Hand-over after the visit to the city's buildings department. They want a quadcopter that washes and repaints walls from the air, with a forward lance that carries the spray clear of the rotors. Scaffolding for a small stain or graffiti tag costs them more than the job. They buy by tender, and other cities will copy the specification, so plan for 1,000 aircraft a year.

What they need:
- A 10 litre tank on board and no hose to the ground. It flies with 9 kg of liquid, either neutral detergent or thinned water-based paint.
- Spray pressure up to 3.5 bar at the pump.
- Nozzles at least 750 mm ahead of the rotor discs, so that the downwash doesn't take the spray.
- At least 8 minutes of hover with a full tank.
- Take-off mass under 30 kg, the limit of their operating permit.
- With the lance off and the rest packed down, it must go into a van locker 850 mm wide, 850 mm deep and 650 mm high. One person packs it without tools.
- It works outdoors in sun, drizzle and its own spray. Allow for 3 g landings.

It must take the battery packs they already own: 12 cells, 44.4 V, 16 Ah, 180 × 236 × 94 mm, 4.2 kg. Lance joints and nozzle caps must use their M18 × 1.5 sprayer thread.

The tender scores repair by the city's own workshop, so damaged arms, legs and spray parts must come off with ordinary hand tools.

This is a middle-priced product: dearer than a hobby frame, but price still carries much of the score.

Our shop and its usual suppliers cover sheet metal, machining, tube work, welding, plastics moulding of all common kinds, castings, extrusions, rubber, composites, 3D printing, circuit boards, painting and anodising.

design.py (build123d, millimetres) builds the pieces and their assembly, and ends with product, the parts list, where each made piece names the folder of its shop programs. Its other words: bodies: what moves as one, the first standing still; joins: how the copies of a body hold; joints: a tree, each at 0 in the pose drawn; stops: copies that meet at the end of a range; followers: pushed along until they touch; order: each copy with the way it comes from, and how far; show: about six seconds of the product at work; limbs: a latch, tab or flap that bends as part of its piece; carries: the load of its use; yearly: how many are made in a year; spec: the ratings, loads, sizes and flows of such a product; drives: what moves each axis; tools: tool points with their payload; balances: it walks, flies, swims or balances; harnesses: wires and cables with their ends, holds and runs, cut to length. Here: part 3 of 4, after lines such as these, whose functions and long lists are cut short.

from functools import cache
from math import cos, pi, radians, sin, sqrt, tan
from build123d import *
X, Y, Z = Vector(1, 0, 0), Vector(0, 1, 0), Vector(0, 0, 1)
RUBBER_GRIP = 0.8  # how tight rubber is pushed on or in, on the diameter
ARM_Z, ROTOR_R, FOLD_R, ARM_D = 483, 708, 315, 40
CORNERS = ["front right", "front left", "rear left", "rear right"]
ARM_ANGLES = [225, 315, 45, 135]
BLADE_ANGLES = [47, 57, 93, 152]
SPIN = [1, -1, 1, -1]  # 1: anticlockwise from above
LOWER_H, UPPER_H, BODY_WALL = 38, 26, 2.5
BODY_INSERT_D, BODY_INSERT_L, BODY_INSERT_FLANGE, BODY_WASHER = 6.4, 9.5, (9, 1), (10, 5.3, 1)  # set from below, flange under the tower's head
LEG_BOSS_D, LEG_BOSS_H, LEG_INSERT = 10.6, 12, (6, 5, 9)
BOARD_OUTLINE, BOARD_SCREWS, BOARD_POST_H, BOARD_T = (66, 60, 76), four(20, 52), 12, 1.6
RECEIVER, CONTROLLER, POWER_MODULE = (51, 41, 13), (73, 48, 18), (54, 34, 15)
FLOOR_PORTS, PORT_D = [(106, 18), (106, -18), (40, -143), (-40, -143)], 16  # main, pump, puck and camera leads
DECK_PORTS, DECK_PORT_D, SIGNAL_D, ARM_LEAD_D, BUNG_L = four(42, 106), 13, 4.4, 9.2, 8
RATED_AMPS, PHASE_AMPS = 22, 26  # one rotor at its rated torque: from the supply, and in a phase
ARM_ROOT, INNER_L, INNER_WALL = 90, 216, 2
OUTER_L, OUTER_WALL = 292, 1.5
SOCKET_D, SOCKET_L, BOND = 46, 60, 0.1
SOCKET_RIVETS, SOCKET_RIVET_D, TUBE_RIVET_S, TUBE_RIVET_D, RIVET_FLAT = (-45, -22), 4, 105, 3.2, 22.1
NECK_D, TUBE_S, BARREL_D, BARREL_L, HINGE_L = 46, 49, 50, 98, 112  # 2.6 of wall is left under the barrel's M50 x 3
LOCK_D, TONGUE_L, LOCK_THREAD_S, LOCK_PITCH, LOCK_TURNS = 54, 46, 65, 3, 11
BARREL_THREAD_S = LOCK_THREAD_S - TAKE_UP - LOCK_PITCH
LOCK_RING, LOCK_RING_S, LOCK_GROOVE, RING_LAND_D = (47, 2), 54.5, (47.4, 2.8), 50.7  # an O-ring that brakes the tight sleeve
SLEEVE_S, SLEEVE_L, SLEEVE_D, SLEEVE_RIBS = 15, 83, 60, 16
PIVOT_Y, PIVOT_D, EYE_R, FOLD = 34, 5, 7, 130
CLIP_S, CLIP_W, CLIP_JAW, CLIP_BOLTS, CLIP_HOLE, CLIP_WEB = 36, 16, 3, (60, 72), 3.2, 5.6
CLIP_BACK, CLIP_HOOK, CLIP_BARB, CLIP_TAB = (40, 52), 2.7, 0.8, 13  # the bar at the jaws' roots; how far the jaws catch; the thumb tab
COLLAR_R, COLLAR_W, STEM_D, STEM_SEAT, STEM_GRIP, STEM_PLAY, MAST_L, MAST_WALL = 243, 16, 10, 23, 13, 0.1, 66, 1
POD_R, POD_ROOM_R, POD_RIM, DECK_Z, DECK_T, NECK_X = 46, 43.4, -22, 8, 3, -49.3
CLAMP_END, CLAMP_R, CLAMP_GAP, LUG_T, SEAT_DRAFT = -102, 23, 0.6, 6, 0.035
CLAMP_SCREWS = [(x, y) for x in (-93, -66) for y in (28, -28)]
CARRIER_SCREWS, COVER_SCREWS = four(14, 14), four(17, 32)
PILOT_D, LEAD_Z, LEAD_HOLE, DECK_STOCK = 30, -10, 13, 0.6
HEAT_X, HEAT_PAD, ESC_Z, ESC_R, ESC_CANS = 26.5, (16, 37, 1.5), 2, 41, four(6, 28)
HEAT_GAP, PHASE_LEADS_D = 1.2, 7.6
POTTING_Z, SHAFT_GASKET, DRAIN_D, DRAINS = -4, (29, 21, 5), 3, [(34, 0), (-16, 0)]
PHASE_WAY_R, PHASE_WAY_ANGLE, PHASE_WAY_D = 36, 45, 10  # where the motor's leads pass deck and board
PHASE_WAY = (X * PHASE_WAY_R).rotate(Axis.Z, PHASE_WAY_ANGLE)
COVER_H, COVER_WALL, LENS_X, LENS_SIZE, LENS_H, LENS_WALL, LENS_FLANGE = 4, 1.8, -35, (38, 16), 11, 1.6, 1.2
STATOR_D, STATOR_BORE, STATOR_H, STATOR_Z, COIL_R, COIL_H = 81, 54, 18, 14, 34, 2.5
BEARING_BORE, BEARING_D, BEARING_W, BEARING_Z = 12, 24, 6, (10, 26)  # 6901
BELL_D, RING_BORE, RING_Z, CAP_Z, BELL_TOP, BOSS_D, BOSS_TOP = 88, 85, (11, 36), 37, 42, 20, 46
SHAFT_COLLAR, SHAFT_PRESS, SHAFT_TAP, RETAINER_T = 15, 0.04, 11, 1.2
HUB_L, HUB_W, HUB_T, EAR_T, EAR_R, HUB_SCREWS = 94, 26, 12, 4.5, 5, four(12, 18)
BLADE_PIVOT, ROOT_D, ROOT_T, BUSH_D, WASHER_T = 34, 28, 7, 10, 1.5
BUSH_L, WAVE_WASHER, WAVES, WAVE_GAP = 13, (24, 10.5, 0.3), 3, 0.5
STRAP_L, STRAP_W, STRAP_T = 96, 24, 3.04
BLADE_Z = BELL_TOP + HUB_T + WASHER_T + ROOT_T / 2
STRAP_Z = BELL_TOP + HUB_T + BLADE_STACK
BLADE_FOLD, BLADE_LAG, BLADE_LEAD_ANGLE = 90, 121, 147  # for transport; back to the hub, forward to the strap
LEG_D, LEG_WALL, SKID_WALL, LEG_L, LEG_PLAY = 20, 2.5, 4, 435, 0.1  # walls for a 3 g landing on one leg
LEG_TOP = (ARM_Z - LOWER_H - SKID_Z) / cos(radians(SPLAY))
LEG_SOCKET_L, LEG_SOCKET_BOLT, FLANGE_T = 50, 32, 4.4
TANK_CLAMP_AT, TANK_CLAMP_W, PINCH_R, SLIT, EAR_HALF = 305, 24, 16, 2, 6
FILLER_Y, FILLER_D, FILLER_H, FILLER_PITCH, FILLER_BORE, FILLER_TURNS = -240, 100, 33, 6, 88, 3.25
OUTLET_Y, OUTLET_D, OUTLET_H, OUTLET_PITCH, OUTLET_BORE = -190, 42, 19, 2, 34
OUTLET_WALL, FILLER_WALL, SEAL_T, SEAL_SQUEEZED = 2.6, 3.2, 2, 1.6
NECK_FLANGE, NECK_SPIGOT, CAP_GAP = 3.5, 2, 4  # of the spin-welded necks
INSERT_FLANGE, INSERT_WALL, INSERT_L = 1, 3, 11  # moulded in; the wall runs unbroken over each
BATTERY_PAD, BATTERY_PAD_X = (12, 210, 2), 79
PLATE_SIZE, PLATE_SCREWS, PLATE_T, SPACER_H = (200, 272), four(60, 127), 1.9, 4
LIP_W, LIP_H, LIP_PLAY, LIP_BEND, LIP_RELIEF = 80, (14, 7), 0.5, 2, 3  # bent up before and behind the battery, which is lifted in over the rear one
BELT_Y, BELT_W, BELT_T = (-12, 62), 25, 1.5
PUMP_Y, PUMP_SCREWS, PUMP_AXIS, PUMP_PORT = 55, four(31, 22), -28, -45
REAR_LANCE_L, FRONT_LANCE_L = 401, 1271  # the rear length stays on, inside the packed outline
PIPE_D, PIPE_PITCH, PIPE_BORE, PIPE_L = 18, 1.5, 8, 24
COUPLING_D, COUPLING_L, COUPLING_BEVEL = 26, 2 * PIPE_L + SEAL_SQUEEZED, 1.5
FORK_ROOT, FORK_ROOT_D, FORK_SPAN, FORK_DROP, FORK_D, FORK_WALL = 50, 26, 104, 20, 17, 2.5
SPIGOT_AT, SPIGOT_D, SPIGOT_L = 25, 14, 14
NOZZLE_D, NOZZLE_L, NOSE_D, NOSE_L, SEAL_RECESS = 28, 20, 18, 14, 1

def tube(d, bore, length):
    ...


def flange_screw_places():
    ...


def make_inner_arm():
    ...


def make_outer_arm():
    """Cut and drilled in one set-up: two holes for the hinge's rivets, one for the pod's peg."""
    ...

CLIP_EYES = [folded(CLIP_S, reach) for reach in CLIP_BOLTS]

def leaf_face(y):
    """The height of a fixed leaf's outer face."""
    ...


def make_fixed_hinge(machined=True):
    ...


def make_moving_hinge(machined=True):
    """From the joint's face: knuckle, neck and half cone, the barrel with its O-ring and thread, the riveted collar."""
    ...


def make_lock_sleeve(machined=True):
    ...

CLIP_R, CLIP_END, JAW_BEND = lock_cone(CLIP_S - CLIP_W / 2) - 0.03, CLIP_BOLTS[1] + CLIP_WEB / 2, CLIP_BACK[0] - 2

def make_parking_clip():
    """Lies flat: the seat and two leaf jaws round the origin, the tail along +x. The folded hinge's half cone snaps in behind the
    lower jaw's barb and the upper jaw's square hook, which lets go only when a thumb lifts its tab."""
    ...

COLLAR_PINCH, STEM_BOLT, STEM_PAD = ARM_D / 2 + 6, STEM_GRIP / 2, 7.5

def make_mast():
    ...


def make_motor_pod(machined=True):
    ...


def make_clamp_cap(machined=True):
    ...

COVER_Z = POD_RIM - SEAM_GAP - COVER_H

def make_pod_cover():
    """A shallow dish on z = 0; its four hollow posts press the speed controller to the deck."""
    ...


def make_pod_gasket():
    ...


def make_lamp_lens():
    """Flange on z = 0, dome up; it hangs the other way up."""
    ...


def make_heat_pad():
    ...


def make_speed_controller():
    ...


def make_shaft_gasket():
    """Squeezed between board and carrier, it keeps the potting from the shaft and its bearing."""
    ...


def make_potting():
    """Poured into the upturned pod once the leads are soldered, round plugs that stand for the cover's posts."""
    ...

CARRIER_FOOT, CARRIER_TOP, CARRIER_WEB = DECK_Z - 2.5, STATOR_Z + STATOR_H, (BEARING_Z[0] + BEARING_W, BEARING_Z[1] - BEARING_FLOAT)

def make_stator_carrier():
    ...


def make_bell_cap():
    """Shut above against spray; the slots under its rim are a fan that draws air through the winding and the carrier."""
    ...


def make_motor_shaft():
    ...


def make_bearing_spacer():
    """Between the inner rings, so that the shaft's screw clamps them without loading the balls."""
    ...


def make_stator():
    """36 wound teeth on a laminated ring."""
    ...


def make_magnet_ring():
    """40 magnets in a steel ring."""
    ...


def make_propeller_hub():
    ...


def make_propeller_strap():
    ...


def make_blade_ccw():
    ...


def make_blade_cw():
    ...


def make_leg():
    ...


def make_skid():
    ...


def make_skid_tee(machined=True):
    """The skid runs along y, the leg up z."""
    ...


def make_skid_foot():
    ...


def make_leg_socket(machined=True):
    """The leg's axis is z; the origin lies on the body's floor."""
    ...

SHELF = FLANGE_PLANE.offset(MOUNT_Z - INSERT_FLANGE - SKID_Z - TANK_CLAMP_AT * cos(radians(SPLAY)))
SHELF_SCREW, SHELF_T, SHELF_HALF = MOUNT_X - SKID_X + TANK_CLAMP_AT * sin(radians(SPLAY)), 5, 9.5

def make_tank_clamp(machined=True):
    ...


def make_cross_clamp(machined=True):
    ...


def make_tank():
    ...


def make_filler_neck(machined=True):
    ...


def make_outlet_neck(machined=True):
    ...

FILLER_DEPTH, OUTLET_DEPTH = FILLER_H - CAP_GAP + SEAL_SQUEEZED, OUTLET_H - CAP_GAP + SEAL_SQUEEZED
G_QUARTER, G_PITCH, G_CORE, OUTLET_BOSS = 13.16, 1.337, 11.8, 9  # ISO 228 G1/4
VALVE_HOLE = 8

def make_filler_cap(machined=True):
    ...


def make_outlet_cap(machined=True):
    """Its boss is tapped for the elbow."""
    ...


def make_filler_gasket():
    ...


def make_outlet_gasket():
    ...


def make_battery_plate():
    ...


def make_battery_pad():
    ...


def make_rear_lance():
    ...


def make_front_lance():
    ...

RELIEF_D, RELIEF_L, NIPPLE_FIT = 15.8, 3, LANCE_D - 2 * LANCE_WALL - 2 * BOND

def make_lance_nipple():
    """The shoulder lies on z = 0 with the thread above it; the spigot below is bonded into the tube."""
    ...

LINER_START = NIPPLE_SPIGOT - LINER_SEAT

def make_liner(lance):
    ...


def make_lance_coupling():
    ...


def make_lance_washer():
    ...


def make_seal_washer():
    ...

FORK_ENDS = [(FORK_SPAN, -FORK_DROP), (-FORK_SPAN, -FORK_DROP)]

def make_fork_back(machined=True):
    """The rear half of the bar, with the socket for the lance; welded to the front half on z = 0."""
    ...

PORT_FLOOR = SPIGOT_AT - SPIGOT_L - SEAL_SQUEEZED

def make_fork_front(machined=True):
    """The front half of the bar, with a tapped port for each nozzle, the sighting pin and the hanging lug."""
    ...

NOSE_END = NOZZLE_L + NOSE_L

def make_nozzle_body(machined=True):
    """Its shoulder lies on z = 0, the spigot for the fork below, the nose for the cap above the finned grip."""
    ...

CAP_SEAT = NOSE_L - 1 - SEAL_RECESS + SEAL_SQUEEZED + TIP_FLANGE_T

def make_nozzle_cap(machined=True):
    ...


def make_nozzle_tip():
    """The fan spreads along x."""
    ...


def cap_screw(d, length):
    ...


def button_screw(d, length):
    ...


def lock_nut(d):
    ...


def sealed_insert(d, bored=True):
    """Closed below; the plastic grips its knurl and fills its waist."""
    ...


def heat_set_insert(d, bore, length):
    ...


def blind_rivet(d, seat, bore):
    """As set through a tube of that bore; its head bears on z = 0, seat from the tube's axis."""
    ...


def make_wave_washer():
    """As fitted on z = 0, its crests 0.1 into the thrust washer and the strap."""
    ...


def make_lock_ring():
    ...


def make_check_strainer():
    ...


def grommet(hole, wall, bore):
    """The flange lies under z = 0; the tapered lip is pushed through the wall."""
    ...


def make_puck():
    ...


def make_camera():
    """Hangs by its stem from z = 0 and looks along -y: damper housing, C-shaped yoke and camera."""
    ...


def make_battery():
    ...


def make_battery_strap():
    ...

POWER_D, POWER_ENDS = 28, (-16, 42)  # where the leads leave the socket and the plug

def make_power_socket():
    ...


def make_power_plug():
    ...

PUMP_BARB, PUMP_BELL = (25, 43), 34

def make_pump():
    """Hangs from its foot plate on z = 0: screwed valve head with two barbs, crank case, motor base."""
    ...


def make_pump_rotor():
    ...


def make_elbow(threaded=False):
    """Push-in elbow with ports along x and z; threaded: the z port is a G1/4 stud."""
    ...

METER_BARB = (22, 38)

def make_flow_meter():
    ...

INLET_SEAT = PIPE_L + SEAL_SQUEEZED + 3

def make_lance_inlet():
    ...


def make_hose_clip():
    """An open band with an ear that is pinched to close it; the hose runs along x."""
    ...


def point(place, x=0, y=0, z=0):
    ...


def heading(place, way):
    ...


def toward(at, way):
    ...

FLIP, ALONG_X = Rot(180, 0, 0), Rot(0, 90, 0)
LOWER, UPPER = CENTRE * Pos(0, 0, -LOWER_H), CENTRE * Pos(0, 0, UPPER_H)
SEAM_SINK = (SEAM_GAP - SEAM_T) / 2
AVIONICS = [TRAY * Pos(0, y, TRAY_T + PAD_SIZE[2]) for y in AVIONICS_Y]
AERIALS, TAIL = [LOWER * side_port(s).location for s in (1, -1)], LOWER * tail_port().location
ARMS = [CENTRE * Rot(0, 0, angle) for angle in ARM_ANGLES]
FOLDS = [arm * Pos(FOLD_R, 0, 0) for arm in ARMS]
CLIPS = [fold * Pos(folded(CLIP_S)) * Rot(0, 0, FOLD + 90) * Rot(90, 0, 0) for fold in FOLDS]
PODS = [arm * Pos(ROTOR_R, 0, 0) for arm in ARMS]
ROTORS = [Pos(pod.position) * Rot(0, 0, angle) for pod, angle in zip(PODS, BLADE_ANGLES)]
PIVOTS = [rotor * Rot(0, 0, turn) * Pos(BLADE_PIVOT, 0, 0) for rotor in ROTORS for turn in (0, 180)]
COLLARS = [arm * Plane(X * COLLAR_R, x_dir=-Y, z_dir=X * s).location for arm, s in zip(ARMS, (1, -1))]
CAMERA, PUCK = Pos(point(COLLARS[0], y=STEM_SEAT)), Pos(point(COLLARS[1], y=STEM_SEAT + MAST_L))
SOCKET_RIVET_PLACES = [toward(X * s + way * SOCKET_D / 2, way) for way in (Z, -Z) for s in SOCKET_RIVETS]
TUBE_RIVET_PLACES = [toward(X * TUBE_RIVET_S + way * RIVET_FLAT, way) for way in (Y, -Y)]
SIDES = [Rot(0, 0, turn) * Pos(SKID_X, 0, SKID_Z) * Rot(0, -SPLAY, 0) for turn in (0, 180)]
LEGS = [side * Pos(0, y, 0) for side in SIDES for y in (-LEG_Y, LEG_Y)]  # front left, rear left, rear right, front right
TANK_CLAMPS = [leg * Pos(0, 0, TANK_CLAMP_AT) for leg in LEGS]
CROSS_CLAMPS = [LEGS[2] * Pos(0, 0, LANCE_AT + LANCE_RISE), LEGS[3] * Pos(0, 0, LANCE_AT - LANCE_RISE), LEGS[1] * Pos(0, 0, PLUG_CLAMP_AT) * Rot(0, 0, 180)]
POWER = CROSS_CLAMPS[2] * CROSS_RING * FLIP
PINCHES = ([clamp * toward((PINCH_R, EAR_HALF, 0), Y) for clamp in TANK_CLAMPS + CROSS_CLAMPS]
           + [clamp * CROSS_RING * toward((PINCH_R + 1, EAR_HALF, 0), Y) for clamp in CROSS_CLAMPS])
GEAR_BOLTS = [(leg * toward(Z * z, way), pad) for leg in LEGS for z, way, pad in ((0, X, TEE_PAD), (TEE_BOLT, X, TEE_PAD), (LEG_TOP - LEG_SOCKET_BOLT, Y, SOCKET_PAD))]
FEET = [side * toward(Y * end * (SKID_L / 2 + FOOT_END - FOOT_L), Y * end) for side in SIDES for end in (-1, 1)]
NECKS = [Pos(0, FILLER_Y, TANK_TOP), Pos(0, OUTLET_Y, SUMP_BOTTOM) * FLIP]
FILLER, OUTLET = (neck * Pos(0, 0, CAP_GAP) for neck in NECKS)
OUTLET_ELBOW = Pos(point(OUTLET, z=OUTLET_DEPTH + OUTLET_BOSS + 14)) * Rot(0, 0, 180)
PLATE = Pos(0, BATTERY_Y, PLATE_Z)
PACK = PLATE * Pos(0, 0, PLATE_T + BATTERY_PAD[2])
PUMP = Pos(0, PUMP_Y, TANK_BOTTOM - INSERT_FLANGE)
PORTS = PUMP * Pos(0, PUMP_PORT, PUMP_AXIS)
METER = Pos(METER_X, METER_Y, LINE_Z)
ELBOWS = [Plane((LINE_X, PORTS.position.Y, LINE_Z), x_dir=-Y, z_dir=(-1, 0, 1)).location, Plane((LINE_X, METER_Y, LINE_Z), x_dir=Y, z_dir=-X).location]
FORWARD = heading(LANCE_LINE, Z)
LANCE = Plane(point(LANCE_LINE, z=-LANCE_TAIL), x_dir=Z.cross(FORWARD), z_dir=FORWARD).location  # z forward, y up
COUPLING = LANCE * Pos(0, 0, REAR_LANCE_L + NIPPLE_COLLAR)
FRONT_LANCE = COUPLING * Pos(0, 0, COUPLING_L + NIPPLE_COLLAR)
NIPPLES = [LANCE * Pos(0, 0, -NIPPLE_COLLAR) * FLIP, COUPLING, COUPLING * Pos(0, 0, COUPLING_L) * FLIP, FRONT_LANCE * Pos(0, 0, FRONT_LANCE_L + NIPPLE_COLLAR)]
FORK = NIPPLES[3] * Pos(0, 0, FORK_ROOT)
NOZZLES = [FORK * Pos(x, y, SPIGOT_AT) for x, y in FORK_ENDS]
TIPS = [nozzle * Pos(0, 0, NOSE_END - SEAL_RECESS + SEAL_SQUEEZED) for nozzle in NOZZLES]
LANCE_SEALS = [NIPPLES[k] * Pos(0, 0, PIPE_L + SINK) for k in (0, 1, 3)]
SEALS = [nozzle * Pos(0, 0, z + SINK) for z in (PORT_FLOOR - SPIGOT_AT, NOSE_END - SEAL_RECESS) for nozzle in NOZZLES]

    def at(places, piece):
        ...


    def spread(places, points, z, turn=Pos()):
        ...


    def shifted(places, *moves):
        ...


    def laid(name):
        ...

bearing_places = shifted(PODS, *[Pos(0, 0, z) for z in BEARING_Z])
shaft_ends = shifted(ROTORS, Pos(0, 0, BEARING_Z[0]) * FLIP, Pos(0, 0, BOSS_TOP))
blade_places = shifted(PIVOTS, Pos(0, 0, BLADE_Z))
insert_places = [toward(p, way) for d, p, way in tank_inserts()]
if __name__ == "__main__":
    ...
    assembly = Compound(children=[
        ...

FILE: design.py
        *at(spread(COLLARS, [(0, STEM_SEAT + STEM_BOLT)], -STEM_PAD, FLIP), lock_nut(3)),  # Stem nut
        CAMERA * make_camera(),  # Camera-1
        PUCK * Pos(0, 0, -MAST_L) * Rot(0, 0, ARM_ANGLES[1]) * make_mast(),  # Mast-1
        PUCK * make_puck(),  # Satellite puck-1

        *at(shifted(ARMS, Pos(ARM_ROOT, 0, 0)), make_inner_arm()),  # Inner arm
        *at(shifted(ARMS, Pos(ARM_ROOT, 0, 0) * ALONG_X), tube(ARM_D - 2 * INNER_WALL + RUBBER_GRIP, ARM_LEAD_D, BUNG_L)),  # Arm bung
        *at(FOLDS, make_fixed_hinge()),  # Fixed hinge
        *at(shifted(FOLDS, *SOCKET_RIVET_PLACES), blind_rivet(SOCKET_RIVET_D, SOCKET_D / 2, ARM_D - 2 * INNER_WALL)),  # Hinge rivet
        *at(FOLDS, make_moving_hinge()),  # Moving hinge
        *at(shifted(FOLDS, *TUBE_RIVET_PLACES), blind_rivet(TUBE_RIVET_D, RIVET_FLAT, ARM_D - 2 * OUTER_WALL)),  # Tube rivet
        *at(shifted(FOLDS, Pos(LOCK_RING_S, 0, 0) * ALONG_X), make_lock_ring()),  # Lock ring
        *at(spread(FOLDS, [(0, PIVOT_Y)], leaf_face(PIVOT_Y)), cap_screw(PIVOT_D, 45)),  # Hinge bolt
        *at(spread(FOLDS, [(0, PIVOT_Y)], -leaf_face(PIVOT_Y), FLIP), lock_nut(PIVOT_D)),  # Hinge nut
        *at(shifted(FOLDS, Pos(SLEEVE_S, 0, 0) * ALONG_X), make_lock_sleeve()),  # Lock sleeve
        *at(CLIPS, make_parking_clip()),  # Parking clip
        *at(shifted(FOLDS, *[Pos(eye + Z * leaf_face(eye.Y)) for eye in CLIP_EYES]), cap_screw(3, 45)),  # Clip bolt
        *at(shifted(FOLDS, *[Pos(eye - Z * leaf_face(eye.Y)) * FLIP for eye in CLIP_EYES]), lock_nut(3)),  # Clip nut
        *at(shifted(FOLDS, Pos(TUBE_S, 0, 0)), make_outer_arm()),  # Outer arm

        *at(PODS, make_motor_pod()),  # Motor pod
        *at(PODS, make_clamp_cap()),  # Clamp cap
        *at(spread(PODS, CLAMP_SCREWS, LUG_T), cap_screw(4, 12)),  # Clamp screw
        *at(shifted(PODS, Pos(NECK_X - 0.25, 0, LEAD_Z) * ALONG_X), grommet(LEAD_HOLE, 3.4, ARM_LEAD_D)),  # Pod grommet
        *at(shifted(PODS, Pos(PHASE_WAY + Z * (DECK_Z - DECK_T))), grommet(PHASE_WAY_D, DECK_T, PHASE_LEADS_D)),  # Deck grommet
        *at(shifted(PODS, Pos(HEAT_X, 0, ESC_Z)), make_heat_pad()),  # Heat pad
        *at(shifted(PODS, Pos(0, 0, ESC_Z) * FLIP), make_speed_controller()),  # Speed controller
        *at(shifted(PODS, Pos(0, 0, (ESC_Z + CARRIER_FOOT - SHAFT_GASKET[2]) / 2)), make_shaft_gasket()),  # Shaft gasket
        *at(PODS, make_potting()),  # Potting
        *at(shifted(PODS, Pos(0, 0, COVER_Z)), make_pod_cover()),  # Pod cover
        *at(shifted(PODS, Pos(0, 0, COVER_Z + COVER_H + SEAM_SINK)), make_pod_gasket()),  # Pod gasket
        *at(shifted(PODS, Pos(LENS_X, 0, COVER_Z + COVER_WALL + LENS_FLANGE) * FLIP), make_lamp_lens()),  # Lamp lens
        *at(spread(PODS, COVER_SCREWS, ESC_Z - BOARD_T - 2, FLIP), cap_screw(3, 8)),  # Cover screw
        *at(PODS, make_stator_carrier()),  # Stator carrier
        *at(spread(PODS, CARRIER_SCREWS, DECK_Z - DECK_T, FLIP), button_screw(4, 10)),  # Carrier screw
        *at(PODS, make_stator()),  # Stator
        *at(bearing_places, tube(BEARING_D, 16.2, BEARING_W)),  # Bearing outer ring
        *at(bearing_places, tube(15.8, BEARING_BORE, BEARING_W)),  # Bearing inner ring
        *at(shifted(ROTORS, Pos(0, 0, BEARING_Z[0] + BEARING_W)), make_bearing_spacer()),  # Bearing spacer
        *at(ROTORS, make_motor_shaft()),  # Motor shaft
        *at(shaft_ends, tube(15, 5.3, RETAINER_T)),  # Shaft washer
        *at(shifted(shaft_ends, Pos(0, 0, RETAINER_T)), button_screw(5, 10)),  # Shaft screw
        *at(ROTORS, make_bell_cap()),  # Bell cap
        *at(ROTORS, make_magnet_ring()),  # Magnet ring
        *at(shifted(ROTORS, Pos(0, 0, BELL_TOP)), make_propeller_hub()),  # Propeller hub
        *at(spread(ROTORS, HUB_SCREWS, BELL_TOP + EAR_T), cap_screw(3, 10)),  # Hub screw
        *at([p for k, p in enumerate(blade_places) if SPIN[k // 2] > 0], make_blade_ccw()),  # Blade CCW
        *at([p for k, p in enumerate(blade_places) if SPIN[k // 2] < 0], make_blade_cw()),  # Blade CW
        *at(shifted(PIVOTS, Pos(0, 0, STRAP_Z - BUSH_L)), tube(BUSH_D - 0.02, 6.1, BUSH_L)),  # Blade bush
        *at(shifted(PIVOTS, Pos(0, 0, BELL_TOP + HUB_T), Pos(0, 0, BLADE_Z + ROOT_T / 2)), tube(STRAP_W, BUSH_D + 0.1, WASHER_T)),  # Blade washer
        *at(shifted(PIVOTS, Pos(0, 0, STRAP_Z - WAVE_GAP)), make_wave_washer()),  # Wave washer
        *at(shifted(ROTORS, Pos(0, 0, STRAP_Z)), make_propeller_strap()),  # Propeller strap
        *at(shifted(PIVOTS, Pos(0, 0, STRAP_Z + STRAP_T)), cap_screw(6, 25)),  # Blade bolt

        *at(shifted(LEGS, Pos(0, 0, LEG_TOP)), make_leg_socket()),  # Leg socket
        *at(spread([LOWER], flange_screw_places(), -FLANGE_T, FLIP), button_screw(5, 12)),  # Socket screw
        *at(spread([LOWER], flange_screw_places(), 0, FLIP), heat_set_insert(*LEG_INSERT)),  # Socket insert
        *at(shifted(LEGS, Pos(0, 0, LEG_D / 2)), make_leg()),  # Leg
        *at(LEGS, make_skid_tee()),  # Skid tee
        *at(SIDES, make_skid()),  # Skid
        *at(FEET, make_skid_foot()),  # Skid foot
        *at([place * Pos(0, 0, pad) for place, pad in GEAR_BOLTS], button_screw(4, 35)),  # Gear bolt
        *at([place * Pos(0, 0, -pad) * FLIP for place, pad in GEAR_BOLTS], lock_nut(4)),  # Gear nut
        *at(TANK_CLAMPS, make_tank_clamp()),  # Tank clamp
        *at(CROSS_CLAMPS, make_cross_clamp()),  # Cross clamp
        *at(PINCHES, cap_screw(4, 18)),  # Pinch screw
        *at(shifted(PINCHES, Pos(0, 0, -2 * EAR_HALF) * FLIP), lock_nut(4)),  # Pinch nut

        make_tank(),  # Tank-1
        NECKS[0] * make_filler_neck(),  # Filler neck-1
        NECKS[1] * make_outlet_neck(),  # Outlet neck-1
        *at(insert_places[:4], sealed_insert(5)),  # Mount insert
        *at(insert_places[4:], sealed_insert(4)),  # Tank insert
        *at(shifted(TANK_CLAMPS, SHELF.location * Pos(SHELF_SCREW, 0, -SHELF_T) * FLIP), button_screw(5, 12)),  # Mount screw
        FILLER * make_filler_cap(),  # Filler cap-1
        FILLER * Pos(0, 0, FILLER_DEPTH - SEAL_T) * make_filler_gasket(),  # Filler gasket-1
        FILLER * Pos(0, 0, FILLER_DEPTH + FILLER_WALL) * FLIP * grommet(VALVE_HOLE, FILLER_WALL, 0),  # Vent valve-1
        OUTLET * make_outlet_cap(),  # Outlet cap-1
        OUTLET * Pos(0, 0, OUTLET_DEPTH - SEAL_T) * make_outlet_gasket(),  # Outlet gasket-1
        OUTLET_ELBOW * make_elbow(threaded=True),  # Outlet elbow-1
        PUMP * make_pump(),  # Pump-1
        PUMP * toward((0, PUMP_BELL, PUMP_AXIS), Y) * make_pump_rotor(),  # Pump rotor-1
        *at(spread([PUMP], PUMP_SCREWS, -3, FLIP), cap_screw(4, 10)),  # Pump screw
        *at(ELBOWS, make_elbow()),  # Hose elbow
        METER * make_flow_meter(),  # Flow meter-1
        laid("Suction hose"),  # Suction hose-1
        laid("Pump hose"),  # Pump hose-1
        laid("Link hose"),  # Link hose-1
        laid("Meter hose"),  # Meter hose-1
        laid("Lance hose"),  # Lance hose-1
        *at([unit * Pos(s * sum(barb) / 2, 0, 0) for unit, barb in ((PORTS, PUMP_BARB), (METER, METER_BARB)) for s in (-1, 1)], make_hose_clip()),  # Hose clip
        *at(spread([PLATE], PLATE_SCREWS, -SPACER_H), tube(12, 4.3, SPACER_H)),  # Plate spacer
        PLATE * make_battery_plate(),  # Battery plate-1
        *at(spread([PLATE], PLATE_SCREWS, PLATE_T), button_screw(4, 12)),  # Plate screw
        *at([PLATE * Pos(s * BATTERY_PAD_X, 0, PLATE_T) for s in (1, -1)], make_battery_pad()),  # Battery pad
        PACK * make_battery(),  # Battery-1
        *at([PACK * Pos(0, y, 0) for y in BELT_Y], make_battery_strap()),  # Battery strap
        POWER * make_power_socket(),  # Power socket-1
        POWER * make_power_plug(),  # Battery plug-1

        LANCE * make_rear_lance(),  # Rear lance-1
        FRONT_LANCE * make_front_lance(),  # Front lance-1
        *at(NIPPLES, make_lance_nipple()),  # Lance nipple
        LANCE * Pos(0, 0, LINER_START) * make_liner(REAR_LANCE_L),  # Rear liner-1
        FRONT_LANCE * Pos(0, 0, LINER_START) * make_liner(FRONT_LANCE_L),  # Front liner-1
        NIPPLES[0] * make_lance_inlet(),  # Lance inlet-1
        COUPLING * make_lance_coupling(),  # Lance coupling-1
        *at(LANCE_SEALS, make_lance_washer()),  # Lance washer
        *at(SEALS, make_seal_washer()),  # Seal washer
        FORK * Rot(0, 180, 0) * make_fork_back(),  # Fork back-1

        FORK * make_fork_front(),  # Fork front-1
        *at(NOZZLES, make_nozzle_body()),  # Nozzle body
        *at(shifted(NOZZLES, Pos(0, 0, NOSE_END - SEAL_RECESS)), make_check_strainer()),  # Check valve
        *at(TIPS, make_nozzle_tip()),  # Nozzle tip
        *at(shifted(NOZZLES, Pos(0, 0, NOZZLE_L + 1)), make_nozzle_cap()),  # Nozzle cap
    ])


# ---------------------------------------------------------------- product
def xyz(v):
    return [round(c, 4) + 0.0 for c in v]


def copies(name, count, k=0):
    """The k-th set of count copies of a piece."""
    return [f"{name}-{k * count + i + 1}" for i in range(count)]


def thread(male, d, pitch, start, end):
    return {"male": male, "d": d, "pitch": pitch, "from": xyz(Vector(start)), "to": xyz(Vector(end))}


def made(material, finish, **more):
    return {"material": material, "finish": finish, **more}


def bought(name, finish, material, grams, **more):
    return {"bought": name, "finish": finish, "material": material, "grams": grams, **more}


def stainless(name):
    return {"bought": name, "finish": "stainless steel", "material": "stainless steel 304"}


NYLON, TUBE_ALLOY, BAR_ALLOY, SHEET_ALLOY, EPDM = "PA6-GF30", "aluminium 6063-T6", "aluminium 6061-T6", "aluminium 5052-H32", "rubber EPDM"
WHITE, BLACK, BLACK_COAT, RUBBER, TURQUOISE, RED = "#e9ecec plastic", "#1b1c1e plastic", "#18191b anodised", "black rubber", "#8fe0e0 paint", "#d2301c"
MOTOR = "frameless outrunner motor 8118, 100 rpm/V, 50 V 60 A 3000 W peak"
PUMP_UNIT = "brushless diaphragm pump with motor and controller, 5 L/min, 3.5 bar, 44 V 60 W, IP67"
HOSE_STOCK, BEARING = "polyurethane hose 12 x 8", "sealed ball bearing 6901-2RS, 12 x 24 x 6"

PIECES = {
    "Lower body": made(NYLON, BLACK),
    "Upper body": made(NYLON, BLACK),
    "Canopy": made("ASA", "#1f47a8 plastic"),
    **{name: made("foam", RUBBER) for name in ("Canopy gasket", "Side gasket", "End gasket", "Pod gasket", "Shaft gasket")},  # closed-cell EPDM
    "Tray": made(SHEET_ALLOY, BLACK_COAT),
    "Damping pad": made("foam", "grey rubber"),
    "Distribution board": made("FR4", "black plastic"),
    "Arm collar": made(NYLON, BLACK),
    "Mast": made(TUBE_ALLOY, BLACK_COAT),
    "Inner arm": made(BAR_ALLOY, BLACK_COAT),
    "Fixed hinge": made(NYLON, BLACK),
    "Moving hinge": made(NYLON, BLACK, threads=[thread(True, BARREL_D, LOCK_PITCH, X * BARREL_THREAD_S, X * BARREL_L)]),
    "Lock sleeve": made(NYLON, "#26272b plastic", threads=[thread(False, BARREL_D, LOCK_PITCH, Z * (LOCK_THREAD_S - SLEEVE_S), Z * SLEEVE_L)]),
    "Parking clip": made(NYLON, BLACK),
    "Motor pod": made("aluminium A380", "#18191b paint"),
    "Clamp cap": made("aluminium A380", "#18191b paint"),
    "Pod cover": made("PC-ABS", BLACK),
    "Lamp lens": made("PC", "#5cf0a0 clear plastic"),
    "Heat pad": made("silicone", "grey rubber"),
    "Speed controller": made("FR4", "green plastic"),
    "Stator carrier": made(BAR_ALLOY, "aluminium"),
    "Motor shaft": made("stainless steel 420", "stainless steel"),
    "Bearing spacer": made(BAR_ALLOY, "aluminium"),
    "Bell cap": made(BAR_ALLOY, BLACK_COAT),
    "Propeller hub": made(BAR_ALLOY, BLACK_COAT),
    "Propeller strap": made(BAR_ALLOY, BLACK_COAT),
    "Blade CCW": made(NYLON, "#3c3e44 plastic"),
    "Blade CW": made(NYLON, "#3c3e44 plastic"),
    "Leg socket": made(NYLON, BLACK),
    "Leg": made(BAR_ALLOY, BLACK_COAT),
    "Skid tee": made(NYLON, BLACK),
    "Skid": made(BAR_ALLOY, BLACK_COAT),
    "Skid foot": made(EPDM, RUBBER),
    "Tank clamp": made(NYLON, BLACK),
    "Cross clamp": made(NYLON, BLACK),
    "Tank": made("HDPE", WHITE),  # stabilised against sunlight, as are the necks and the nozzle caps
    "Filler neck": made("HDPE", WHITE, threads=[thread(True, FILLER_D, FILLER_PITCH, Z * NECK_FLANGE, Z * FILLER_H)]),
    "Outlet neck": made("HDPE", WHITE, threads=[thread(True, OUTLET_D, OUTLET_PITCH, Z * NECK_FLANGE, Z * OUTLET_H)]),
    "Filler cap": made("HDPE", BLACK, threads=[thread(False, FILLER_D, FILLER_PITCH, Z * 0, Z * FILLER_DEPTH)]),
    "Outlet cap": made("PP", BLACK, threads=[thread(False, OUTLET_D, OUTLET_PITCH, Z * 0, Z * OUTLET_DEPTH),
                                             thread(False, G_QUARTER, G_PITCH, Z * (OUTLET_DEPTH + OUTLET_BOSS), Z * OUTLET_DEPTH)]),
    "Filler gasket": made(EPDM, RUBBER),
    "Outlet gasket": made(EPDM, RUBBER),
    "Battery plate": made(SHEET_ALLOY, BLACK_COAT),
    "Battery pad": made(EPDM, RUBBER),
    "Rear lance": made(BAR_ALLOY, TURQUOISE),
    "Front lance": made(BAR_ALLOY, TURQUOISE),
    "Lance nipple": made(BAR_ALLOY, "aluminium", threads=[thread(True, PIPE_D, PIPE_PITCH, Z * RELIEF_L, Z * PIPE_L)]),
    "Lance coupling": made(BAR_ALLOY, RED + " anodised", threads=[thread(False, PIPE_D, PIPE_PITCH, Z * 0, Z * COUPLING_L)]),
    "Lance washer": made(EPDM, RUBBER),
    "Seal washer": made(EPDM, RUBBER),
    "Fork back": made("PP", BLACK, threads=[thread(False, PIPE_D, PIPE_PITCH, Z * FORK_ROOT, Z * (FORK_ROOT - PIPE_L - SEAL_SQUEEZED))]),
    "Fork front": made("PP", BLACK, threads=[thread(False, SPIGOT_D, PIPE_PITCH, (x, y, SPIGOT_AT), (x, y, PORT_FLOOR)) for x, y in FORK_ENDS]),
    "Nozzle body": made("acetal (POM)", BLACK, threads=[thread(True, SPIGOT_D, PIPE_PITCH, Z * 0, Z * -SPIGOT_L),
                                                        thread(True, NOSE_D, PIPE_PITCH, Z * NOZZLE_L, Z * NOSE_END)]),
    "Nozzle tip": made("brass C360", "brass"),
    "Nozzle cap": made("acetal (POM)", RED + " plastic", threads=[thread(False, NOSE_D, PIPE_PITCH, Z * 0, Z * CAP_SEAT)]),
}
for _name, _piece in PIECES.items():
    _piece["folder"] = _name.lower().replace(" ", "_")
PIECES |= {
    "Receiver": bought("2.4 GHz 12-channel radio receiver with video link, 5 V", "#34363c plastic", "ABS", 25),
    "Flight controller": bought("agricultural flight controller with gyroscopes, accelerometers and barometer, 5 V", "#2b2d31 paint", "aluminium", 87),
    "Power module": bought("power module, 60 V in, 5 V 3 A out, with voltage sensor", "#2b2d31 paint", "aluminium", 41),
    "Satellite puck": bought("satellite receiver and compass, 5 V", "white plastic", "ASA", 45),
    "Camera": bought("aiming camera in its damped yoke, 5 V", BLACK, "ABS", 75),
    "Tail lamp": bought("status lamp with USB port, 5 V", BLACK, "PC", 12),
    # Both aerials are one article, bent two ways at its knuckle
    "Left aerial": bought("2.4 GHz whip aerial on an SMA bulkhead", BLACK, "ABS", 14, threads=[thread(True, 6.35, 0.706, Z * 0, Z * -8)]),
    "Right aerial": bought("2.4 GHz diversity whip aerial on an SMA bulkhead", BLACK, "ABS", 14, threads=[thread(True, 6.35, 0.706, Z * 0, Z * -8)]),
    "Aerial nut": bought("SMA bulkhead nut 1/4-36", "brass", "brass", 0.5, threads=[thread(False, 6.35, 0.706, Z * 0, Z * 2)]),
    "Main grommet": bought("rubber grommet 14.5 for an 18 mm hole", RUBBER, EPDM, 1),
    "Floor grommet": bought("rubber grommet 4.8 for a 16 mm hole", RUBBER, EPDM, 1.5),
    "Pod grommet": bought("rubber grommet for a 13 mm hole", RUBBER, EPDM, 1),
    "Deck grommet": bought("rubber grommet for a 10 mm hole", RUBBER, EPDM, 0.4),
    "Arm bung": bought("split rubber cable bung 36 mm", RUBBER, EPDM, 8),
    "Outer arm": bought(f"roll-wrapped carbon fibre tube 40 x 37 x {OUTER_L}, drilled", "#26272a plastic", "carbon fibre", 83),
    "Hinge rivet": bought("blind rivet ISO 15983 4 x 10", "stainless steel", "stainless steel 304", 1.2, set=True),
    "Tube rivet": bought("blind rivet ISO 15983 3.2 x 8", "stainless steel", "stainless steel 304", 0.6, set=True),
    "Lock ring": {"bought": "ORING 47x2", "material": EPDM},
    "Potting": bought("clear two-part silicone potting compound", "clear", "silicone", 42),
    "Stator": bought(MOTOR, "copper", "electrical steel", 370),
    "Magnet ring": bought(MOTOR, "#18191b paint", "steel", 130),
    "Bearing outer ring": bought(BEARING, "steel", "bearing steel 100Cr6", 7),
    "Bearing inner ring": bought(BEARING, "steel", "bearing steel 100Cr6", 4),
    "Shaft washer": bought("wide washer DIN 9021 5.3", "stainless steel", "stainless steel 304", 1.5),
    "Blade bush": bought("ground spacer sleeve 10 x 6.1 x 13", "stainless steel", "stainless steel 304", 5),
    "Blade washer": bought("steel-backed PTFE thrust washer 24 x 10.1 x 1.5", "dark grey paint", "stainless steel 304", 4),
    "Wave washer": bought("wave spring 24 x 10.5 x 0.3, 3 waves, 0.8 free, 90 N at 0.5", "stainless steel", "stainless spring steel 301", 0.9, flexible=True),
    "Mount insert": bought("knurled closed-end mould-in insert M5", "stainless steel", "stainless steel 304", 6, threads=[thread(False, 5, 0.8, Z * INSERT_FLANGE, Z * -9.5)]),
    "Tank insert": bought("knurled closed-end mould-in insert M4", "stainless steel", "stainless steel 304", 5, threads=[thread(False, 4, 0.7, Z * INSERT_FLANGE, Z * -9.5)]),
    "Vent valve": bought("rubber duckbill vent valve for an 8 mm hole", RUBBER, EPDM, 0.5),
    "Outlet elbow": bought("push-in elbow 12 mm, G1/4 stud", BLACK, "PBT", 24, threads=[thread(True, G_QUARTER, 1.337, Z * 14, Z * 23)]),
    "Hose elbow": bought("push-in elbow 12 mm", BLACK, "PBT", 18),
    "Lance inlet": bought("push-in connector 12 mm, M18 x 1.5 female", "nickel", "brass", 55,
                          threads=[thread(False, PIPE_D, PIPE_PITCH, Z * 0, Z * (INLET_SEAT - 3))]),
    "Check valve": bought("nozzle strainer, 50 mesh, with anti-drip check valve, opens at 0.7 bar", "grey plastic", "PP", 3),
    **{name: bought(f"rigid PVC pipe 10 x 8, {lance - 2 * LINER_START} long", "grey plastic", "PVC", round(0.04 * (lance - 2 * LINER_START)))
       for name, lance in (("Rear liner", REAR_LANCE_L), ("Front liner", FRONT_LANCE_L))},
    "Pump": bought(PUMP_UNIT, BLACK, "PA6", 310),
    "Pump rotor": bought(PUMP_UNIT, "#18191b paint", "steel", 80),
    "Flow meter": bought("pulse flow meter 0.2 to 6 L/min with inlet strainer, 5 V", BLACK, "acetal", 35),
    **{name: bought(f"{HOSE_STOCK}, {length} long", finish, "TPU", round(0.076 * length), flexible=True) for name, length, finish in (
        ("Suction hose", 347, "#dcdcd4 plastic"), ("Pump hose", 82, "clear"), ("Link hose", 70, "clear"), ("Meter hose", 58, "clear"), ("Lance hose", 535, "clear"))},
    "Hose clip": bought("open ear clip for a 12 mm hose, band 7 x 0.6", "stainless steel", "stainless steel 304", 1.5, flexible=True),
    "Canopy washer": bought("nylon sealing washer 7 x 3.1 x 1", BLACK, "PA6", 0.05),
    "Plate spacer": bought("nylon spacer 12 x 4.3 x 4", BLACK, "PA6", 0.5),
    "Battery": bought("lithium polymer battery 12S 44.4 V 16 Ah in a hard case, with protection board and thermistor", "#d3d5de plastic", "ABS", 4200),
    "Battery strap": bought("hook-and-loop webbing strap 25 x 650", "black fabric", "fabric", 18, flexible=True),
    "Power socket": bought("anti-spark battery socket with 10 mm contacts, 180 A, 400 A peak", BLACK, "PA6", 38),
    "Battery plug": bought("anti-spark battery plug with 10 mm contacts, 180 A, 400 A peak", "#e0801c plastic", "PA6", 38),
    "Body insert": bought("flanged knurled heat-set insert M5 x 9.5 for a 6.4 hole", "brass", "brass", 1.5,
                          threads=[thread(False, 5, 0.8, Z * 0, Z * -(BODY_INSERT_L + BODY_INSERT_FLANGE[1]))]),
    "Socket insert": {"bought": "INSERT M5x9"},
    "Canopy insert": {"bought": "INSERT M3x5"},
    # Machine screws without a lock nut have a nylon locking patch, which also seals their threads
    **{name: stainless(size) for size, names in {
        "ISO4762 M3x8": ["Cover screw"], "ISO4762 M3x10": ["Hub screw"], "ISO4762 M3x18": ["Collar screw"], "ISO4762 M3x20": ["Stem bolt"], "ISO4762 M3x45": ["Clip bolt"],
        "ISO4762 M4x10": ["Pump screw"], "ISO4762 M4x12": ["Clamp screw"], "ISO4762 M4x18": ["Pinch screw"], "ISO4762 M5x16": ["Body screw"], "ISO7089 M5": ["Body washer"],
        "ISO4762 M5x45": ["Hinge bolt"], "ISO4762 M6x25": ["Blade bolt"], "ISO7380 M3x8": ["Canopy screw"], "ISO2338 5x16": ["Arm dowel"],
        "ISO7380 M4x10": ["Carrier screw"], "ISO7380 M4x12": ["Plate screw"], "ISO7380 M4x35": ["Gear bolt"], "ISO7380 M5x10": ["Shaft screw"],
        "ISO7380 M5x12": ["Mount screw", "Socket screw"], "TAPPING 2.9x9.5": ["Board screw", "Tray screw"], "ISO10511 M3": ["Collar nut", "Stem nut", "Clip nut"],
        "ISO10511 M4": ["Gear nut", "Pinch nut"], "ISO7040 M5": ["Hinge nut"]}.items() for name in names},
}


def blades(k):
    return copies("Blade CCW" if SPIN[k] > 0 else "Blade CW", 2, k // 2)


def put(names, way=None, travel=30):
    return {"put": [names] if isinstance(names, str) else names} | ({"from": xyz(way), "travel": travel} if way is not None else {})


def group(name, *steps):
    return {"group": name, "steps": list(steps)}


def every(joint, value):
    return {f"{corner} {joint}": value for corner in CORNERS}


def parked(turns):
    """The rotors' angles, after so many turns, at which the hubs stand across their arms."""
    return {f"{corner} rotor": 360 * turns + SPIN[k] * (ARM_ANGLES[k] + 90 - BLADE_ANGLES[k]) % 360 for k, corner in enumerate(CORNERS)}


STOWED = every("blade 1", BLADE_FOLD) | every("blade 2", -BLADE_FOLD)
BODIES, JOINS, JOINTS, STOPS, DRIVES, LIMBS, FOLLOWERS, ARM_STEPS = {"frame": ["Lower body-1"]}, [], [], [], [], [], [], []
for k, corner in enumerate(CORNERS):
    n, out, side = k + 1, heading(ARMS[k], X), heading(ARMS[k], Y)
    arm, sleeve, rotor = f"{corner} arm", f"{corner} sleeve", f"{corner} rotor"
    outer_rings, inner_rings, washers = copies("Bearing outer ring", 2, k), copies("Bearing inner ring", 2, k), copies("Blade washer", 4, k)
    shaft_washers, shaft_screws = copies("Shaft washer", 2, k), copies("Shaft screw", 2, k)
    hinge_rivets, tube_rivets, waves = copies("Hinge rivet", 4, k), copies("Tube rivet", 2, k), copies("Wave washer", 2, k)
    BODIES[arm] = [f"{p}-{n}" for p in ("Moving hinge", "Outer arm", "Motor pod", "Clamp cap", "Pod grommet", "Deck grommet", "Heat pad", "Speed controller", "Pod cover",
                                        "Pod gasket", "Lamp lens", "Stator carrier", "Stator", "Lock ring", "Shaft gasket", "Potting")]
    BODIES[arm] += outer_rings + tube_rivets + [c for p in ("Clamp screw", "Cover screw", "Carrier screw") for c in copies(p, 4, k)]
    BODIES[sleeve] = [f"Lock sleeve-{n}"]
    BODIES[rotor] = ([f"{p}-{n}" for p in ("Motor shaft", "Bearing spacer", "Bell cap", "Magnet ring", "Propeller hub", "Propeller strap")] + inner_rings + shaft_washers + shaft_screws
                     + washers + waves + copies("Hub screw", 4, k) + copies("Blade bush", 2, k) + copies("Blade bolt", 2, k))
    JOINS += [[f"Arm bung-{n}", f"Inner arm-{n}", "press"], [f"Fixed hinge-{n}", f"Inner arm-{n}", "glue"],
              [f"Outer arm-{n}", f"Moving hinge-{n}", "glue"], [f"Outer arm-{n}", f"Clamp cap-{n}", "clamp"], [f"Outer arm-{n}", f"Motor pod-{n}", "clamp"],
              [f"Lamp lens-{n}", f"Pod cover-{n}", "glue"], [f"Pod gasket-{n}", f"Pod cover-{n}", "glue"], [f"Heat pad-{n}", f"Motor pod-{n}", "glue"],
              [f"Stator-{n}", f"Stator carrier-{n}", "glue"], [f"Magnet ring-{n}", f"Bell cap-{n}", "glue"], [f"Motor shaft-{n}", f"Bell cap-{n}", "press"],
              *[[ring, f"Stator carrier-{n}", how] for ring, how in zip(outer_rings, ("press", "glue"))],
              [f"Shaft gasket-{n}", f"Stator carrier-{n}", "glue"], [f"Potting-{n}", f"Motor pod-{n}", "glue"]]
    JOINTS += [
        {"name": f"{corner} fold", "type": "hinge", "on": "frame", "moves": arm, "at": xyz(point(FOLDS[k], 0, PIVOT_Y)), "axis": xyz(Z), "range": [0, FOLD],
         "after": {f"{corner} lock": 360 * LOCK_TURNS} | parked(0) | STOWED, "holds_by": [f"Lock sleeve-{n}", f"Fixed hinge-{n}"]},
        {"name": f"{corner} lock", "type": "screw", "on": arm, "moves": sleeve, "at": xyz(point(FOLDS[k], SLEEVE_S)), "axis": xyz(out), "pitch": LOCK_PITCH,
         "range": [0, 360 * LOCK_TURNS], "holds_by": [f"Lock ring-{n}", f"Lock sleeve-{n}"], "comes_out": True},  # off its thread, but captive on the arm
        {"name": rotor, "type": "hinge", "on": arm, "moves": rotor, "at": xyz(point(PODS[k], z=STATOR_Z)), "axis": xyz(Z * SPIN[k])}]
    STOPS += [{"joint": f"{corner} fold", "at": 0, "between": [f"Moving hinge-{n}", f"Fixed hinge-{n}"]},
              {"joint": f"{corner} fold", "at": FOLD, "between": [f"Moving hinge-{n}", f"Parking clip-{n}"]}]
    # 100 rpm/V gives 0.095 N m an ampere: 26 A without end, 53 A at the peak, where the controller limits it. The top speed takes a full pack, 50.4 V
    DRIVES.append({"joint": rotor, "by": [f"Stator-{n}", f"Magnet ring-{n}"], "rated": 2.5, "peak": 5, "speed": 4400 * 6})
    for i, blade_copy in enumerate(blades(k)):
        BODIES[f"{corner} blade {i + 1}"] = [blade_copy]
        JOINTS.append({"name": f"{corner} blade {i + 1}", "type": "hinge", "on": rotor, "moves": f"{corner} blade {i + 1}", "at": xyz(point(PIVOTS[2 * k + i], z=BLADE_Z)),
                       "axis": xyz(Z), "range": sorted([-SPIN[k] * BLADE_LAG, SPIN[k] * BLADE_LEAD_ANGLE]), "holds_by": [washers[2 * i + 1], blade_copy]})
    for s, jaw in ((1, "upper"), (-1, "lower")):
        LIMBS.append({"name": f"{corner} {jaw} jaw", "of": f"Parking clip-{n}", "box": [[-CLIP_TAB - 1, min(22 * s, 35 * s), -CLIP_W], [JAW_BEND, max(22 * s, 35 * s), CLIP_W]],
                      "at": xyz(point(CLIPS[k], JAW_BEND, s * (CLIP_R + CLIP_JAW / 2))), "axis": xyz(heading(CLIPS[k], -Z * s)), "range": [0, 5]})
        FOLLOWERS.append({"joint": f"{corner} {jaw} jaw", "between": [f"{corner} {jaw} jaw", f"Moving hinge-{n}"], "toward": -1})
    collar = [put(f"Arm collar-{n}", out, 80), put(f"Collar screw-{n}", heading(COLLARS[k], Y)), put(f"Collar nut-{n}", heading(COLLARS[k], -Y))] if k < len(COLLARS) else []
    ARM_STEPS += [
        group(f"{corner} stator", put(f"Stator carrier-{n}"), put([outer_rings[0], inner_rings[0]], -Z), put(f"Bearing spacer-{n}", Z),
              put([outer_rings[1], inner_rings[1]], Z), put(f"Stator-{n}", Z)),
        group(f"{corner} bell", put(f"Bell cap-{n}"), put(f"Magnet ring-{n}", -Z), put(f"Motor shaft-{n}", -Z, 50), put(shaft_washers[1], Z), put(shaft_screws[1], Z)),
        group(f"{corner} cover", put(f"Pod cover-{n}"), put(f"Lamp lens-{n}", Z, 40), put(f"Pod gasket-{n}", Z)),
        group(f"{corner} drive", put(f"Motor pod-{n}"), put(f"Pod grommet-{n}", -out, 60), put(f"Deck grommet-{n}", -Z, 40), put(f"@{corner} stator", Z),
              put(copies("Carrier screw", 4, k), -Z, 45), put(f"@{corner} bell", Z, 40), put(shaft_washers[0], -Z, 40), put(shaft_screws[0], -Z, 45),
              put(f"Shaft gasket-{n}", -Z, 40), put(f"Heat pad-{n}", -Z), put(f"Speed controller-{n}", -Z, 40)),
        group(f"{corner} arm", put(f"Inner arm-{n}"), *collar, put(f"Fixed hinge-{n}", out, 60), put(hinge_rivets[:2], Z), put(hinge_rivets[2:], -Z),
              put(f"Moving hinge-{n}", (out + side).normalized(), 70), put(f"Hinge bolt-{n}", Z, 55), put(f"Hinge nut-{n}", -Z),
              put(f"Parking clip-{n}", heading(CLIPS[k], -X), 40), put(copies("Clip bolt", 2, k), Z, 55), put(copies("Clip nut", 2, k), -Z),
              put(f"Lock ring-{n}", out, 65), put(f"Outer arm-{n}", out, 70), put(tube_rivets[0], side), put(tube_rivets[1], -side), put(f"Lock sleeve-{n}", out, 340),
              put(f"@{corner} drive", -Z, 80), put(f"Clamp cap-{n}", Z, 50), put(copies("Clamp screw", 4, k), Z, 55), put(f"Arm bung-{n}", -out),
              {"put": [f"Potting-{n}"], "in_place": "poured"}, put(f"@{corner} cover", -Z, 40), put(copies("Cover screw", 4, k), -Z, 45)),
        group(f"{corner} propeller", put(f"Propeller hub-{n}"), put(copies("Blade bush", 2, k), Z), put(washers[::2], Z), put(blades(k), Z), put(washers[1::2], Z),
              put(waves, Z), put(f"Propeller strap-{n}", Z), put(copies("Blade bolt", 2, k), Z))]

BODIES |= {"pump rotor": ["Pump rotor-1"], "filler cap": ["Filler cap-1", "Filler gasket-1", "Vent valve-1"]}
JOINTS += [{"name": "pump", "type": "hinge", "on": "frame", "moves": "pump rotor", "at": xyz(point(PUMP, 0, PUMP_BELL, PUMP_AXIS)), "axis": xyz(Y)},
           {"name": "filler", "type": "screw", "on": "frame", "moves": "filler cap", "at": xyz(FILLER.position), "axis": xyz(Z), "pitch": FILLER_PITCH,
            "range": [0, 360 * FILLER_TURNS], "comes_out": True}]
DRIVES.append({"joint": "pump", "by": ["Pump-1", "Pump rotor-1"], "rated": 0.15, "peak": 0.4, "speed": 3000 * 6})
SEAM_STRIPS = copies("Side gasket", 2) + copies("End gasket", 2)
# The body's knurled inserts are melted in, not pressed cold; pads and foam gaskets are self-adhesive
JOINS += [*[[c, "Lower body-1", "press"] for c in copies("Body insert", 16) + copies("Socket insert", 12) + copies("Arm dowel", 4)],
          *[[c, "Upper body-1", "press"] for c in copies("Canopy insert", 4)],
          *[[pad, other, "glue"] for pad, unit in zip(copies("Damping pad", 3), ("Receiver-1", "Flight controller-1", "Power module-1")) for other in ("Tray-1", unit)],
          ["Canopy gasket-1", "Upper body-1", "glue"], ["Tail lamp-1", "Lower body-1", "glue"], *[[pad, "Battery plate-1", "glue"] for pad in copies("Battery pad", 2)],
          *[[strip, "Lower body-1", "glue"] for strip in SEAM_STRIPS],
          *[[arm, half, "clamp"] for arm in copies("Inner arm", 4) for half in ("Lower body-1", "Upper body-1")],
          ["Arm collar-1", "Inner arm-1", "clamp"], ["Arm collar-2", "Inner arm-2", "clamp"],
          ["Satellite puck-1", "Mast-1", "glue"],
          *[[f"Skid foot-{i + 1}", f"Skid-{i // 2 + 1}", "press"] for i in range(4)], *[[f"Tank clamp-{i}", f"Leg-{i}", "clamp"] for i in range(1, 5)],
          *[[clamp, held, "clamp"] for clamp, *both in (("Cross clamp-1", "Leg-3", "Rear lance-1"), ("Cross clamp-2", "Leg-4", "Rear lance-1"),
                                                        ("Cross clamp-3", "Leg-2", "Power socket-1")) for held in both],
          ["Battery plug-1", "Power socket-1", "press"], ["Filler gasket-1", "Filler cap-1", "press"], ["Filler neck-1", "Tank-1", "weld"], ["Outlet neck-1", "Tank-1", "weld"],
          *[[f"Lance nipple-{i + 1}", f"{'Rear' if i < 2 else 'Front'} {pipe}-1", "glue"] for i in range(4) for pipe in ("lance", "liner")], ["Fork front-1", "Fork back-1", "weld"],
          *[[clip, f"{name} hose-1", "clamp"] for clip, name in zip(copies("Hose clip", 4), ("Suction", "Pump", "Lance", "Meter"))],
          *[[f"{name}-1", end, "press"] for name, *ends in (  # over barbs at pump and meter, in toothed collets elsewhere
              ("Suction hose", "Outlet elbow-1", "Pump-1"), ("Pump hose", "Pump-1", "Hose elbow-1"), ("Link hose", "Hose elbow-1", "Hose elbow-2"),
              ("Meter hose", "Hose elbow-2", "Flow meter-1"), ("Lance hose", "Flow meter-1", "Lance inlet-1")) for end in ends]]

UP_LEG = [heading(leg, Z) for leg in LEGS]


def bolted(i):
    way = heading(GEAR_BOLTS[i][0], Z)
    return [put(f"Gear bolt-{i + 1}", way, 40), put(f"Gear nut-{i + 1}", -way, 15)]


def pinched(i):
    way = heading(PINCHES[i], Z)
    return [put(f"Pinch screw-{i + 1}", way, 20), put(f"Pinch nut-{i + 1}", -way, 10)]


ORDER = [
    *ARM_STEPS,
    group("upper body", put("Upper body-1"), put(copies("Canopy insert", 4), Z), put("Canopy gasket-1", Z)),
    group("avionics", put("Tray-1"), put(copies("Damping pad", 3), Z), put(["Receiver-1", "Flight controller-1", "Power module-1"], Z)),
    *[group(f"skid {s + 1}", put(f"Skid-{s + 1}"), *[step for i, end in ((2 * s, -1), (2 * s + 1, 1)) for step in (
        put(f"Skid tee-{i + 1}", heading(SIDES[s], Y * end), 220), *bolted(3 * i), put(f"Skid foot-{i + 1}", heading(SIDES[s], Y * end), 55))]) for s in range(2)],
    group("outlet", put("Outlet cap-1"), put("Outlet gasket-1", Z), put("Outlet elbow-1", -Z)),
    group("filler", put("Filler cap-1"), put("Filler gasket-1", -Z), put("Vent valve-1", Z)),
    # The inserts stand in the tank's mould; its powder is poured in, melts round them and shuts them in by their waists
    group("tank", put(copies("Mount insert", 4) + copies("Tank insert", 8)), {"put": ["Tank-1"], "in_place": "poured"},
          put("Filler neck-1", Z), put("Outlet neck-1", -Z), put("@outlet", -Z),
          put(["Pump-1", "Pump rotor-1"], -Z), put(copies("Pump screw", 4), -Z, 65), put(copies("Plate spacer", 4), Z), put("Battery plate-1", Z),
          put(copies("Plate screw", 4), Z), put(copies("Battery pad", 2), Z)),
    group("fork", put("Fork back-1"), put("Fork front-1", FORWARD), put("Lance washer-3", -FORWARD), put(copies("Seal washer", 2), FORWARD),
          put(copies("Nozzle body", 2), FORWARD), put(copies("Check valve", 2), FORWARD, 40), put(copies("Seal washer", 2, 1), FORWARD), put(copies("Nozzle tip", 2), FORWARD),
          put(copies("Nozzle cap", 2), FORWARD, 40)),
    group("rear lance", put("Rear lance-1"), put("Lance nipple-1", -FORWARD), put("Rear liner-1", FORWARD, REAR_LANCE_L), put("Lance nipple-2", FORWARD),
          put("Lance coupling-1", FORWARD), put("Lance washer-2", FORWARD)),
    group("front lance", put("Front lance-1"), put("Lance nipple-3", -FORWARD), put("Front liner-1", FORWARD, FRONT_LANCE_L),
          put("Lance nipple-4", FORWARD), put("@fork", FORWARD)),
    put("Lower body-1"), put(copies("Body insert", 16), -Z, 45), put(copies("Socket insert", 12), -Z), put(copies("Arm dowel", 4), Z, 40),
    put(["Main grommet-1", *copies("Floor grommet", 3)], -Z),
    *[step for i, name in enumerate(("Left aerial-1", "Right aerial-1")) for step in (put(name, heading(AERIALS[i], Z)), put(f"Aerial nut-{i + 1}", heading(AERIALS[i], -Z), 6))],
    put("Tail lamp-1", Y), put(copies("Leg socket", 4), -Z), put(copies("Socket screw", 12), -Z, 20),
    put("Distribution board-1", Z, 40), put(copies("Board screw", 4), Z, 40),
    *[put(f"@{corner} arm", Z, 60) for corner in CORNERS], put(SEAM_STRIPS, Z), put("@upper body", Z, 60), put(copies("Body washer", 16), Z, 45), put(copies("Body screw", 16), Z, 45),
    *[step for i in range(4) for step in (put(f"Leg-{i + 1}", -UP_LEG[i], 50), *bolted(3 * i + 2))],
    *[step for i, leg in enumerate((2, 3, 1)) for step in (put(f"Cross clamp-{i + 1}", -UP_LEG[leg], 390), *pinched(4 + i))],
    put("Power socket-1", heading(POWER, Z), 40), *pinched(9), put("@rear lance", FORWARD, 230), *pinched(7), *pinched(8),
    put("Lance washer-1", -FORWARD), put("Lance inlet-1", -FORWARD), put("@tank", -Z, 340),
    *[step for i in range(4) for step in (put(f"Tank clamp-{i + 1}", -UP_LEG[i], 330), *pinched(i))], put(copies("Mount screw", 4), -Z, 60),
    *[step for s in range(2) for step in (put(f"@skid {s + 1}", -UP_LEG[2 * s], 50), *bolted(6 * s + 1), *bolted(6 * s + 4))],
    put("Suction hose-1", -X, 20), put("Pump hose-1", X, 20), put("Hose elbow-1", heading(ELBOWS[0], -Z), 20), put("Link hose-1", -Y, 20), put("Hose elbow-2", -Y, 20),
    put("Meter hose-1", -X, 20), put("Flow meter-1", -X, 20), {"put": ["Lance hose-1"], "in_place": "threaded"}, {"put": copies("Hose clip", 4), "in_place": "opened"},
    put("@avionics", Z), put(copies("Tray screw", 4), Z, 40), put("Camera-1", -Z), put("Mast-1", Z), put("Satellite puck-1", Z),
    *[step for i, collar in enumerate(COLLARS) for step in (put(f"Stem bolt-{i + 1}", heading(collar, Z), 22), put(f"Stem nut-{i + 1}", heading(collar, -Z), 8))],
    put("@front lance", FORWARD), put("@filler", Z), {"put": ["Battery-1"], "path": [[0, 0, LIP_H[1] - BATTERY_PAD[2] + 0.5], [0, 320, 0]]}, {"put": copies("Battery strap", 2), "in_place": "threaded"},
    put("Canopy-1", Z, 80), put(copies("Canopy washer", 4), Z, 40), put(copies("Canopy screw", 4), Z, 40),
    *[step for k, corner in enumerate(CORNERS) for step in (put(f"@{corner} propeller", Z), put(copies("Hub screw", 4, k), Z))],
    put("Battery plug-1", heading(POWER, Z), 20),
]


# ---------------------------------------------------------------- wiring
# 44.4 V: battery, anti-spark plug (the isolator), main lead, distribution board; 72 A in the hover, 214 A for seconds at the peak. The pack's
# protection board guards this rail. The rotors have no fuse, which could blow in flight: each controller measures its three phase currents
# and its bridge's temperature, limits at 53 A, falls back to 26 A when hot, and trips on a blocked rotor. From the distribution board:
#   each rotor   J1 to J4, arm lead, speed controller, three phase leads; 18 A, 53 A at the peak. Throttle from J5 to J8.
#   pump         5 A fuse, J10, pump lead to its built-in controller; 1.4 A. Command from J12, flow pulses to J13.
#   power module 2 A fuse, J11; 0.3 A.
# 5 V, 3 A: power module, flight controller, and from there receiver, camera, puck, tail lamp and flow meter.
# 12 V and 3.3 V: made on each speed controller for its gates, lamps and chip. Disarming by radio stops rotors and pump.
def on_board(ref, board="Distribution board-1", **more):
    return {"board": board, "ref": ref, **more}


def on_unit(copy, by, place, at, out, row=Y, **more):
    return {"on": copy, "by": by, "at": xyz(point(place, *at)), "out": xyz(heading(place, out)), "row": xyz(heading(place, row)), **more}


def in_case(unit, socket):
    copy, size = (("Receiver-1", RECEIVER), ("Flight controller-1", CONTROLLER))[unit]
    side, y, pins = socket
    return on_unit(copy, f"JST GH {pins}", AVIONICS[unit], (side * size[0] / 2, y, size[2] / 2), X * side, keyed="named on the case")


def gripped(copy, place, at, along, how="by"):
    return {how: copy, "at": xyz(point(place, *at)), "along": xyz(heading(place, along))}


def floor_port(k):
    return gripped(f"Floor grommet-{k}" if k else "Main grommet-1", LOWER, (*FLOOR_PORTS[k], BODY_WALL / 2), -Z)


def led(place, *points):
    return [xyz(point(place, *p)) for p in points]


def pin_to_pin(a, b, nets, size="AWG26", amps=0.1):
    colours = {"GND": "black", "+5V": "red", "VBAT": "red", "VPUMP": "red", "VPMU": "red", "U": "blue", "V": "yellow", "W": "orange"}
    return [[net, f"{a}.{k}", f"{b}.{k}", f"{size} {colours.get(net, 'white')}", amps] for k, net in enumerate(nets.split(), 1)]


def jacketed(a, b, nets):
    colours = ["red", "white", "yellow", "green", "blue"][:len(nets.split()) - 1] + ["black"]
    return {"kind": f"{len(colours)}x0.14 cable", "d": SIGNAL_D, "from": a, "to": b,
            "cores": [[net, str(k), str(k), colour, 0.2] for k, (net, colour) in enumerate(zip(nets.split(), colours), 1)]}


def harness(name, after, ends, runs, wires=(), holds=None, **more):
    return {"name": name, "after": after, "ends": ends, "holds": holds or {}, "runs": runs, "wires": list(wires), **more}


HARNESSES, MAIN_AMPS = [], 4 * RATED_AMPS
for k, corner in enumerate(CORNERS):
    n, pod = k + 1, PODS[k]
    esc, fitted = f"Speed controller-{n}", {"after": f"@{corner} arm", "keyed": "each lead reaches only its own corner"}
    HARNESSES += [
        harness(f"Arm lead {n}", f"Arm bung-{n}",
                {"power": on_board(f"J{n}", fitted_in_place=True, **fitted), "throttle": on_board(f"J{n + 4}", **fitted),
                 "supply": on_board("J1", esc, out=xyz(heading(pod, (-0.6, 0, -0.8)))), "command": on_board("J2", esc)},
                [["power", 68, "bung"], ["throttle", 55, "bung"], {"via": ["bung", 624, *led(FOLDS[k], (-30, 0, 0), (30, 0, 0)), "pod"], "cover": "braid"},
                 ["pod", 27, "supply"], ["pod", 35, "command"]],
                [["VBAT", "power.2", "supply.1", "AWG12 silicone red", RATED_AMPS], ["GND", "power.1", "supply.2", "AWG12 silicone black", RATED_AMPS],
                 *pin_to_pin("throttle", "command", f"M{n}>PWM GND", "AWG26 silicone")],
                {"bung": gripped(f"Arm bung-{n}", ARMS[k], (ARM_ROOT + BUNG_L / 2, 0, 0), X), "pod": gripped(f"Pod grommet-{n}", pod, (NECK_X + 1.5, 0, LEAD_Z), X)}),
        harness(f"Phase leads {n}", esc,
                {"winding": on_unit(f"Stator-{n}", "lead", pod, PHASE_WAY + Z * (STATOR_Z - COIL_H), -Z, (X - Y).normalized(), pitch=3), "bridge": on_board("J3", esc)},
                [["winding", 5, "deck", 51, *led(pod, PHASE_WAY - Z * 2), "bridge"]], pin_to_pin("winding", "bridge", "U V W", "AWG14 silicone", PHASE_AMPS),
                {"deck": gripped(f"Deck grommet-{n}", pod, PHASE_WAY + Z * (DECK_Z - DECK_T / 2), -Z)})]

HARNESSES += [
    harness("Main lead", "Pinch nut-10",
            {"board": on_board("J9", after="Distribution board-1"), "socket": on_unit("Power socket-1", "solder", POWER, (0, 0, POWER_ENDS[0]), -Z, pitch=8)},
            [["board", 90, "floor"], {"via": ["floor", 150, *led(POWER, (-25, 0, -55)), "socket"], "cover": "braid"}],
            pin_to_pin("board", "socket", "VBAT GND", "AWG6 silicone", MAIN_AMPS), {"floor": floor_port(0)}),
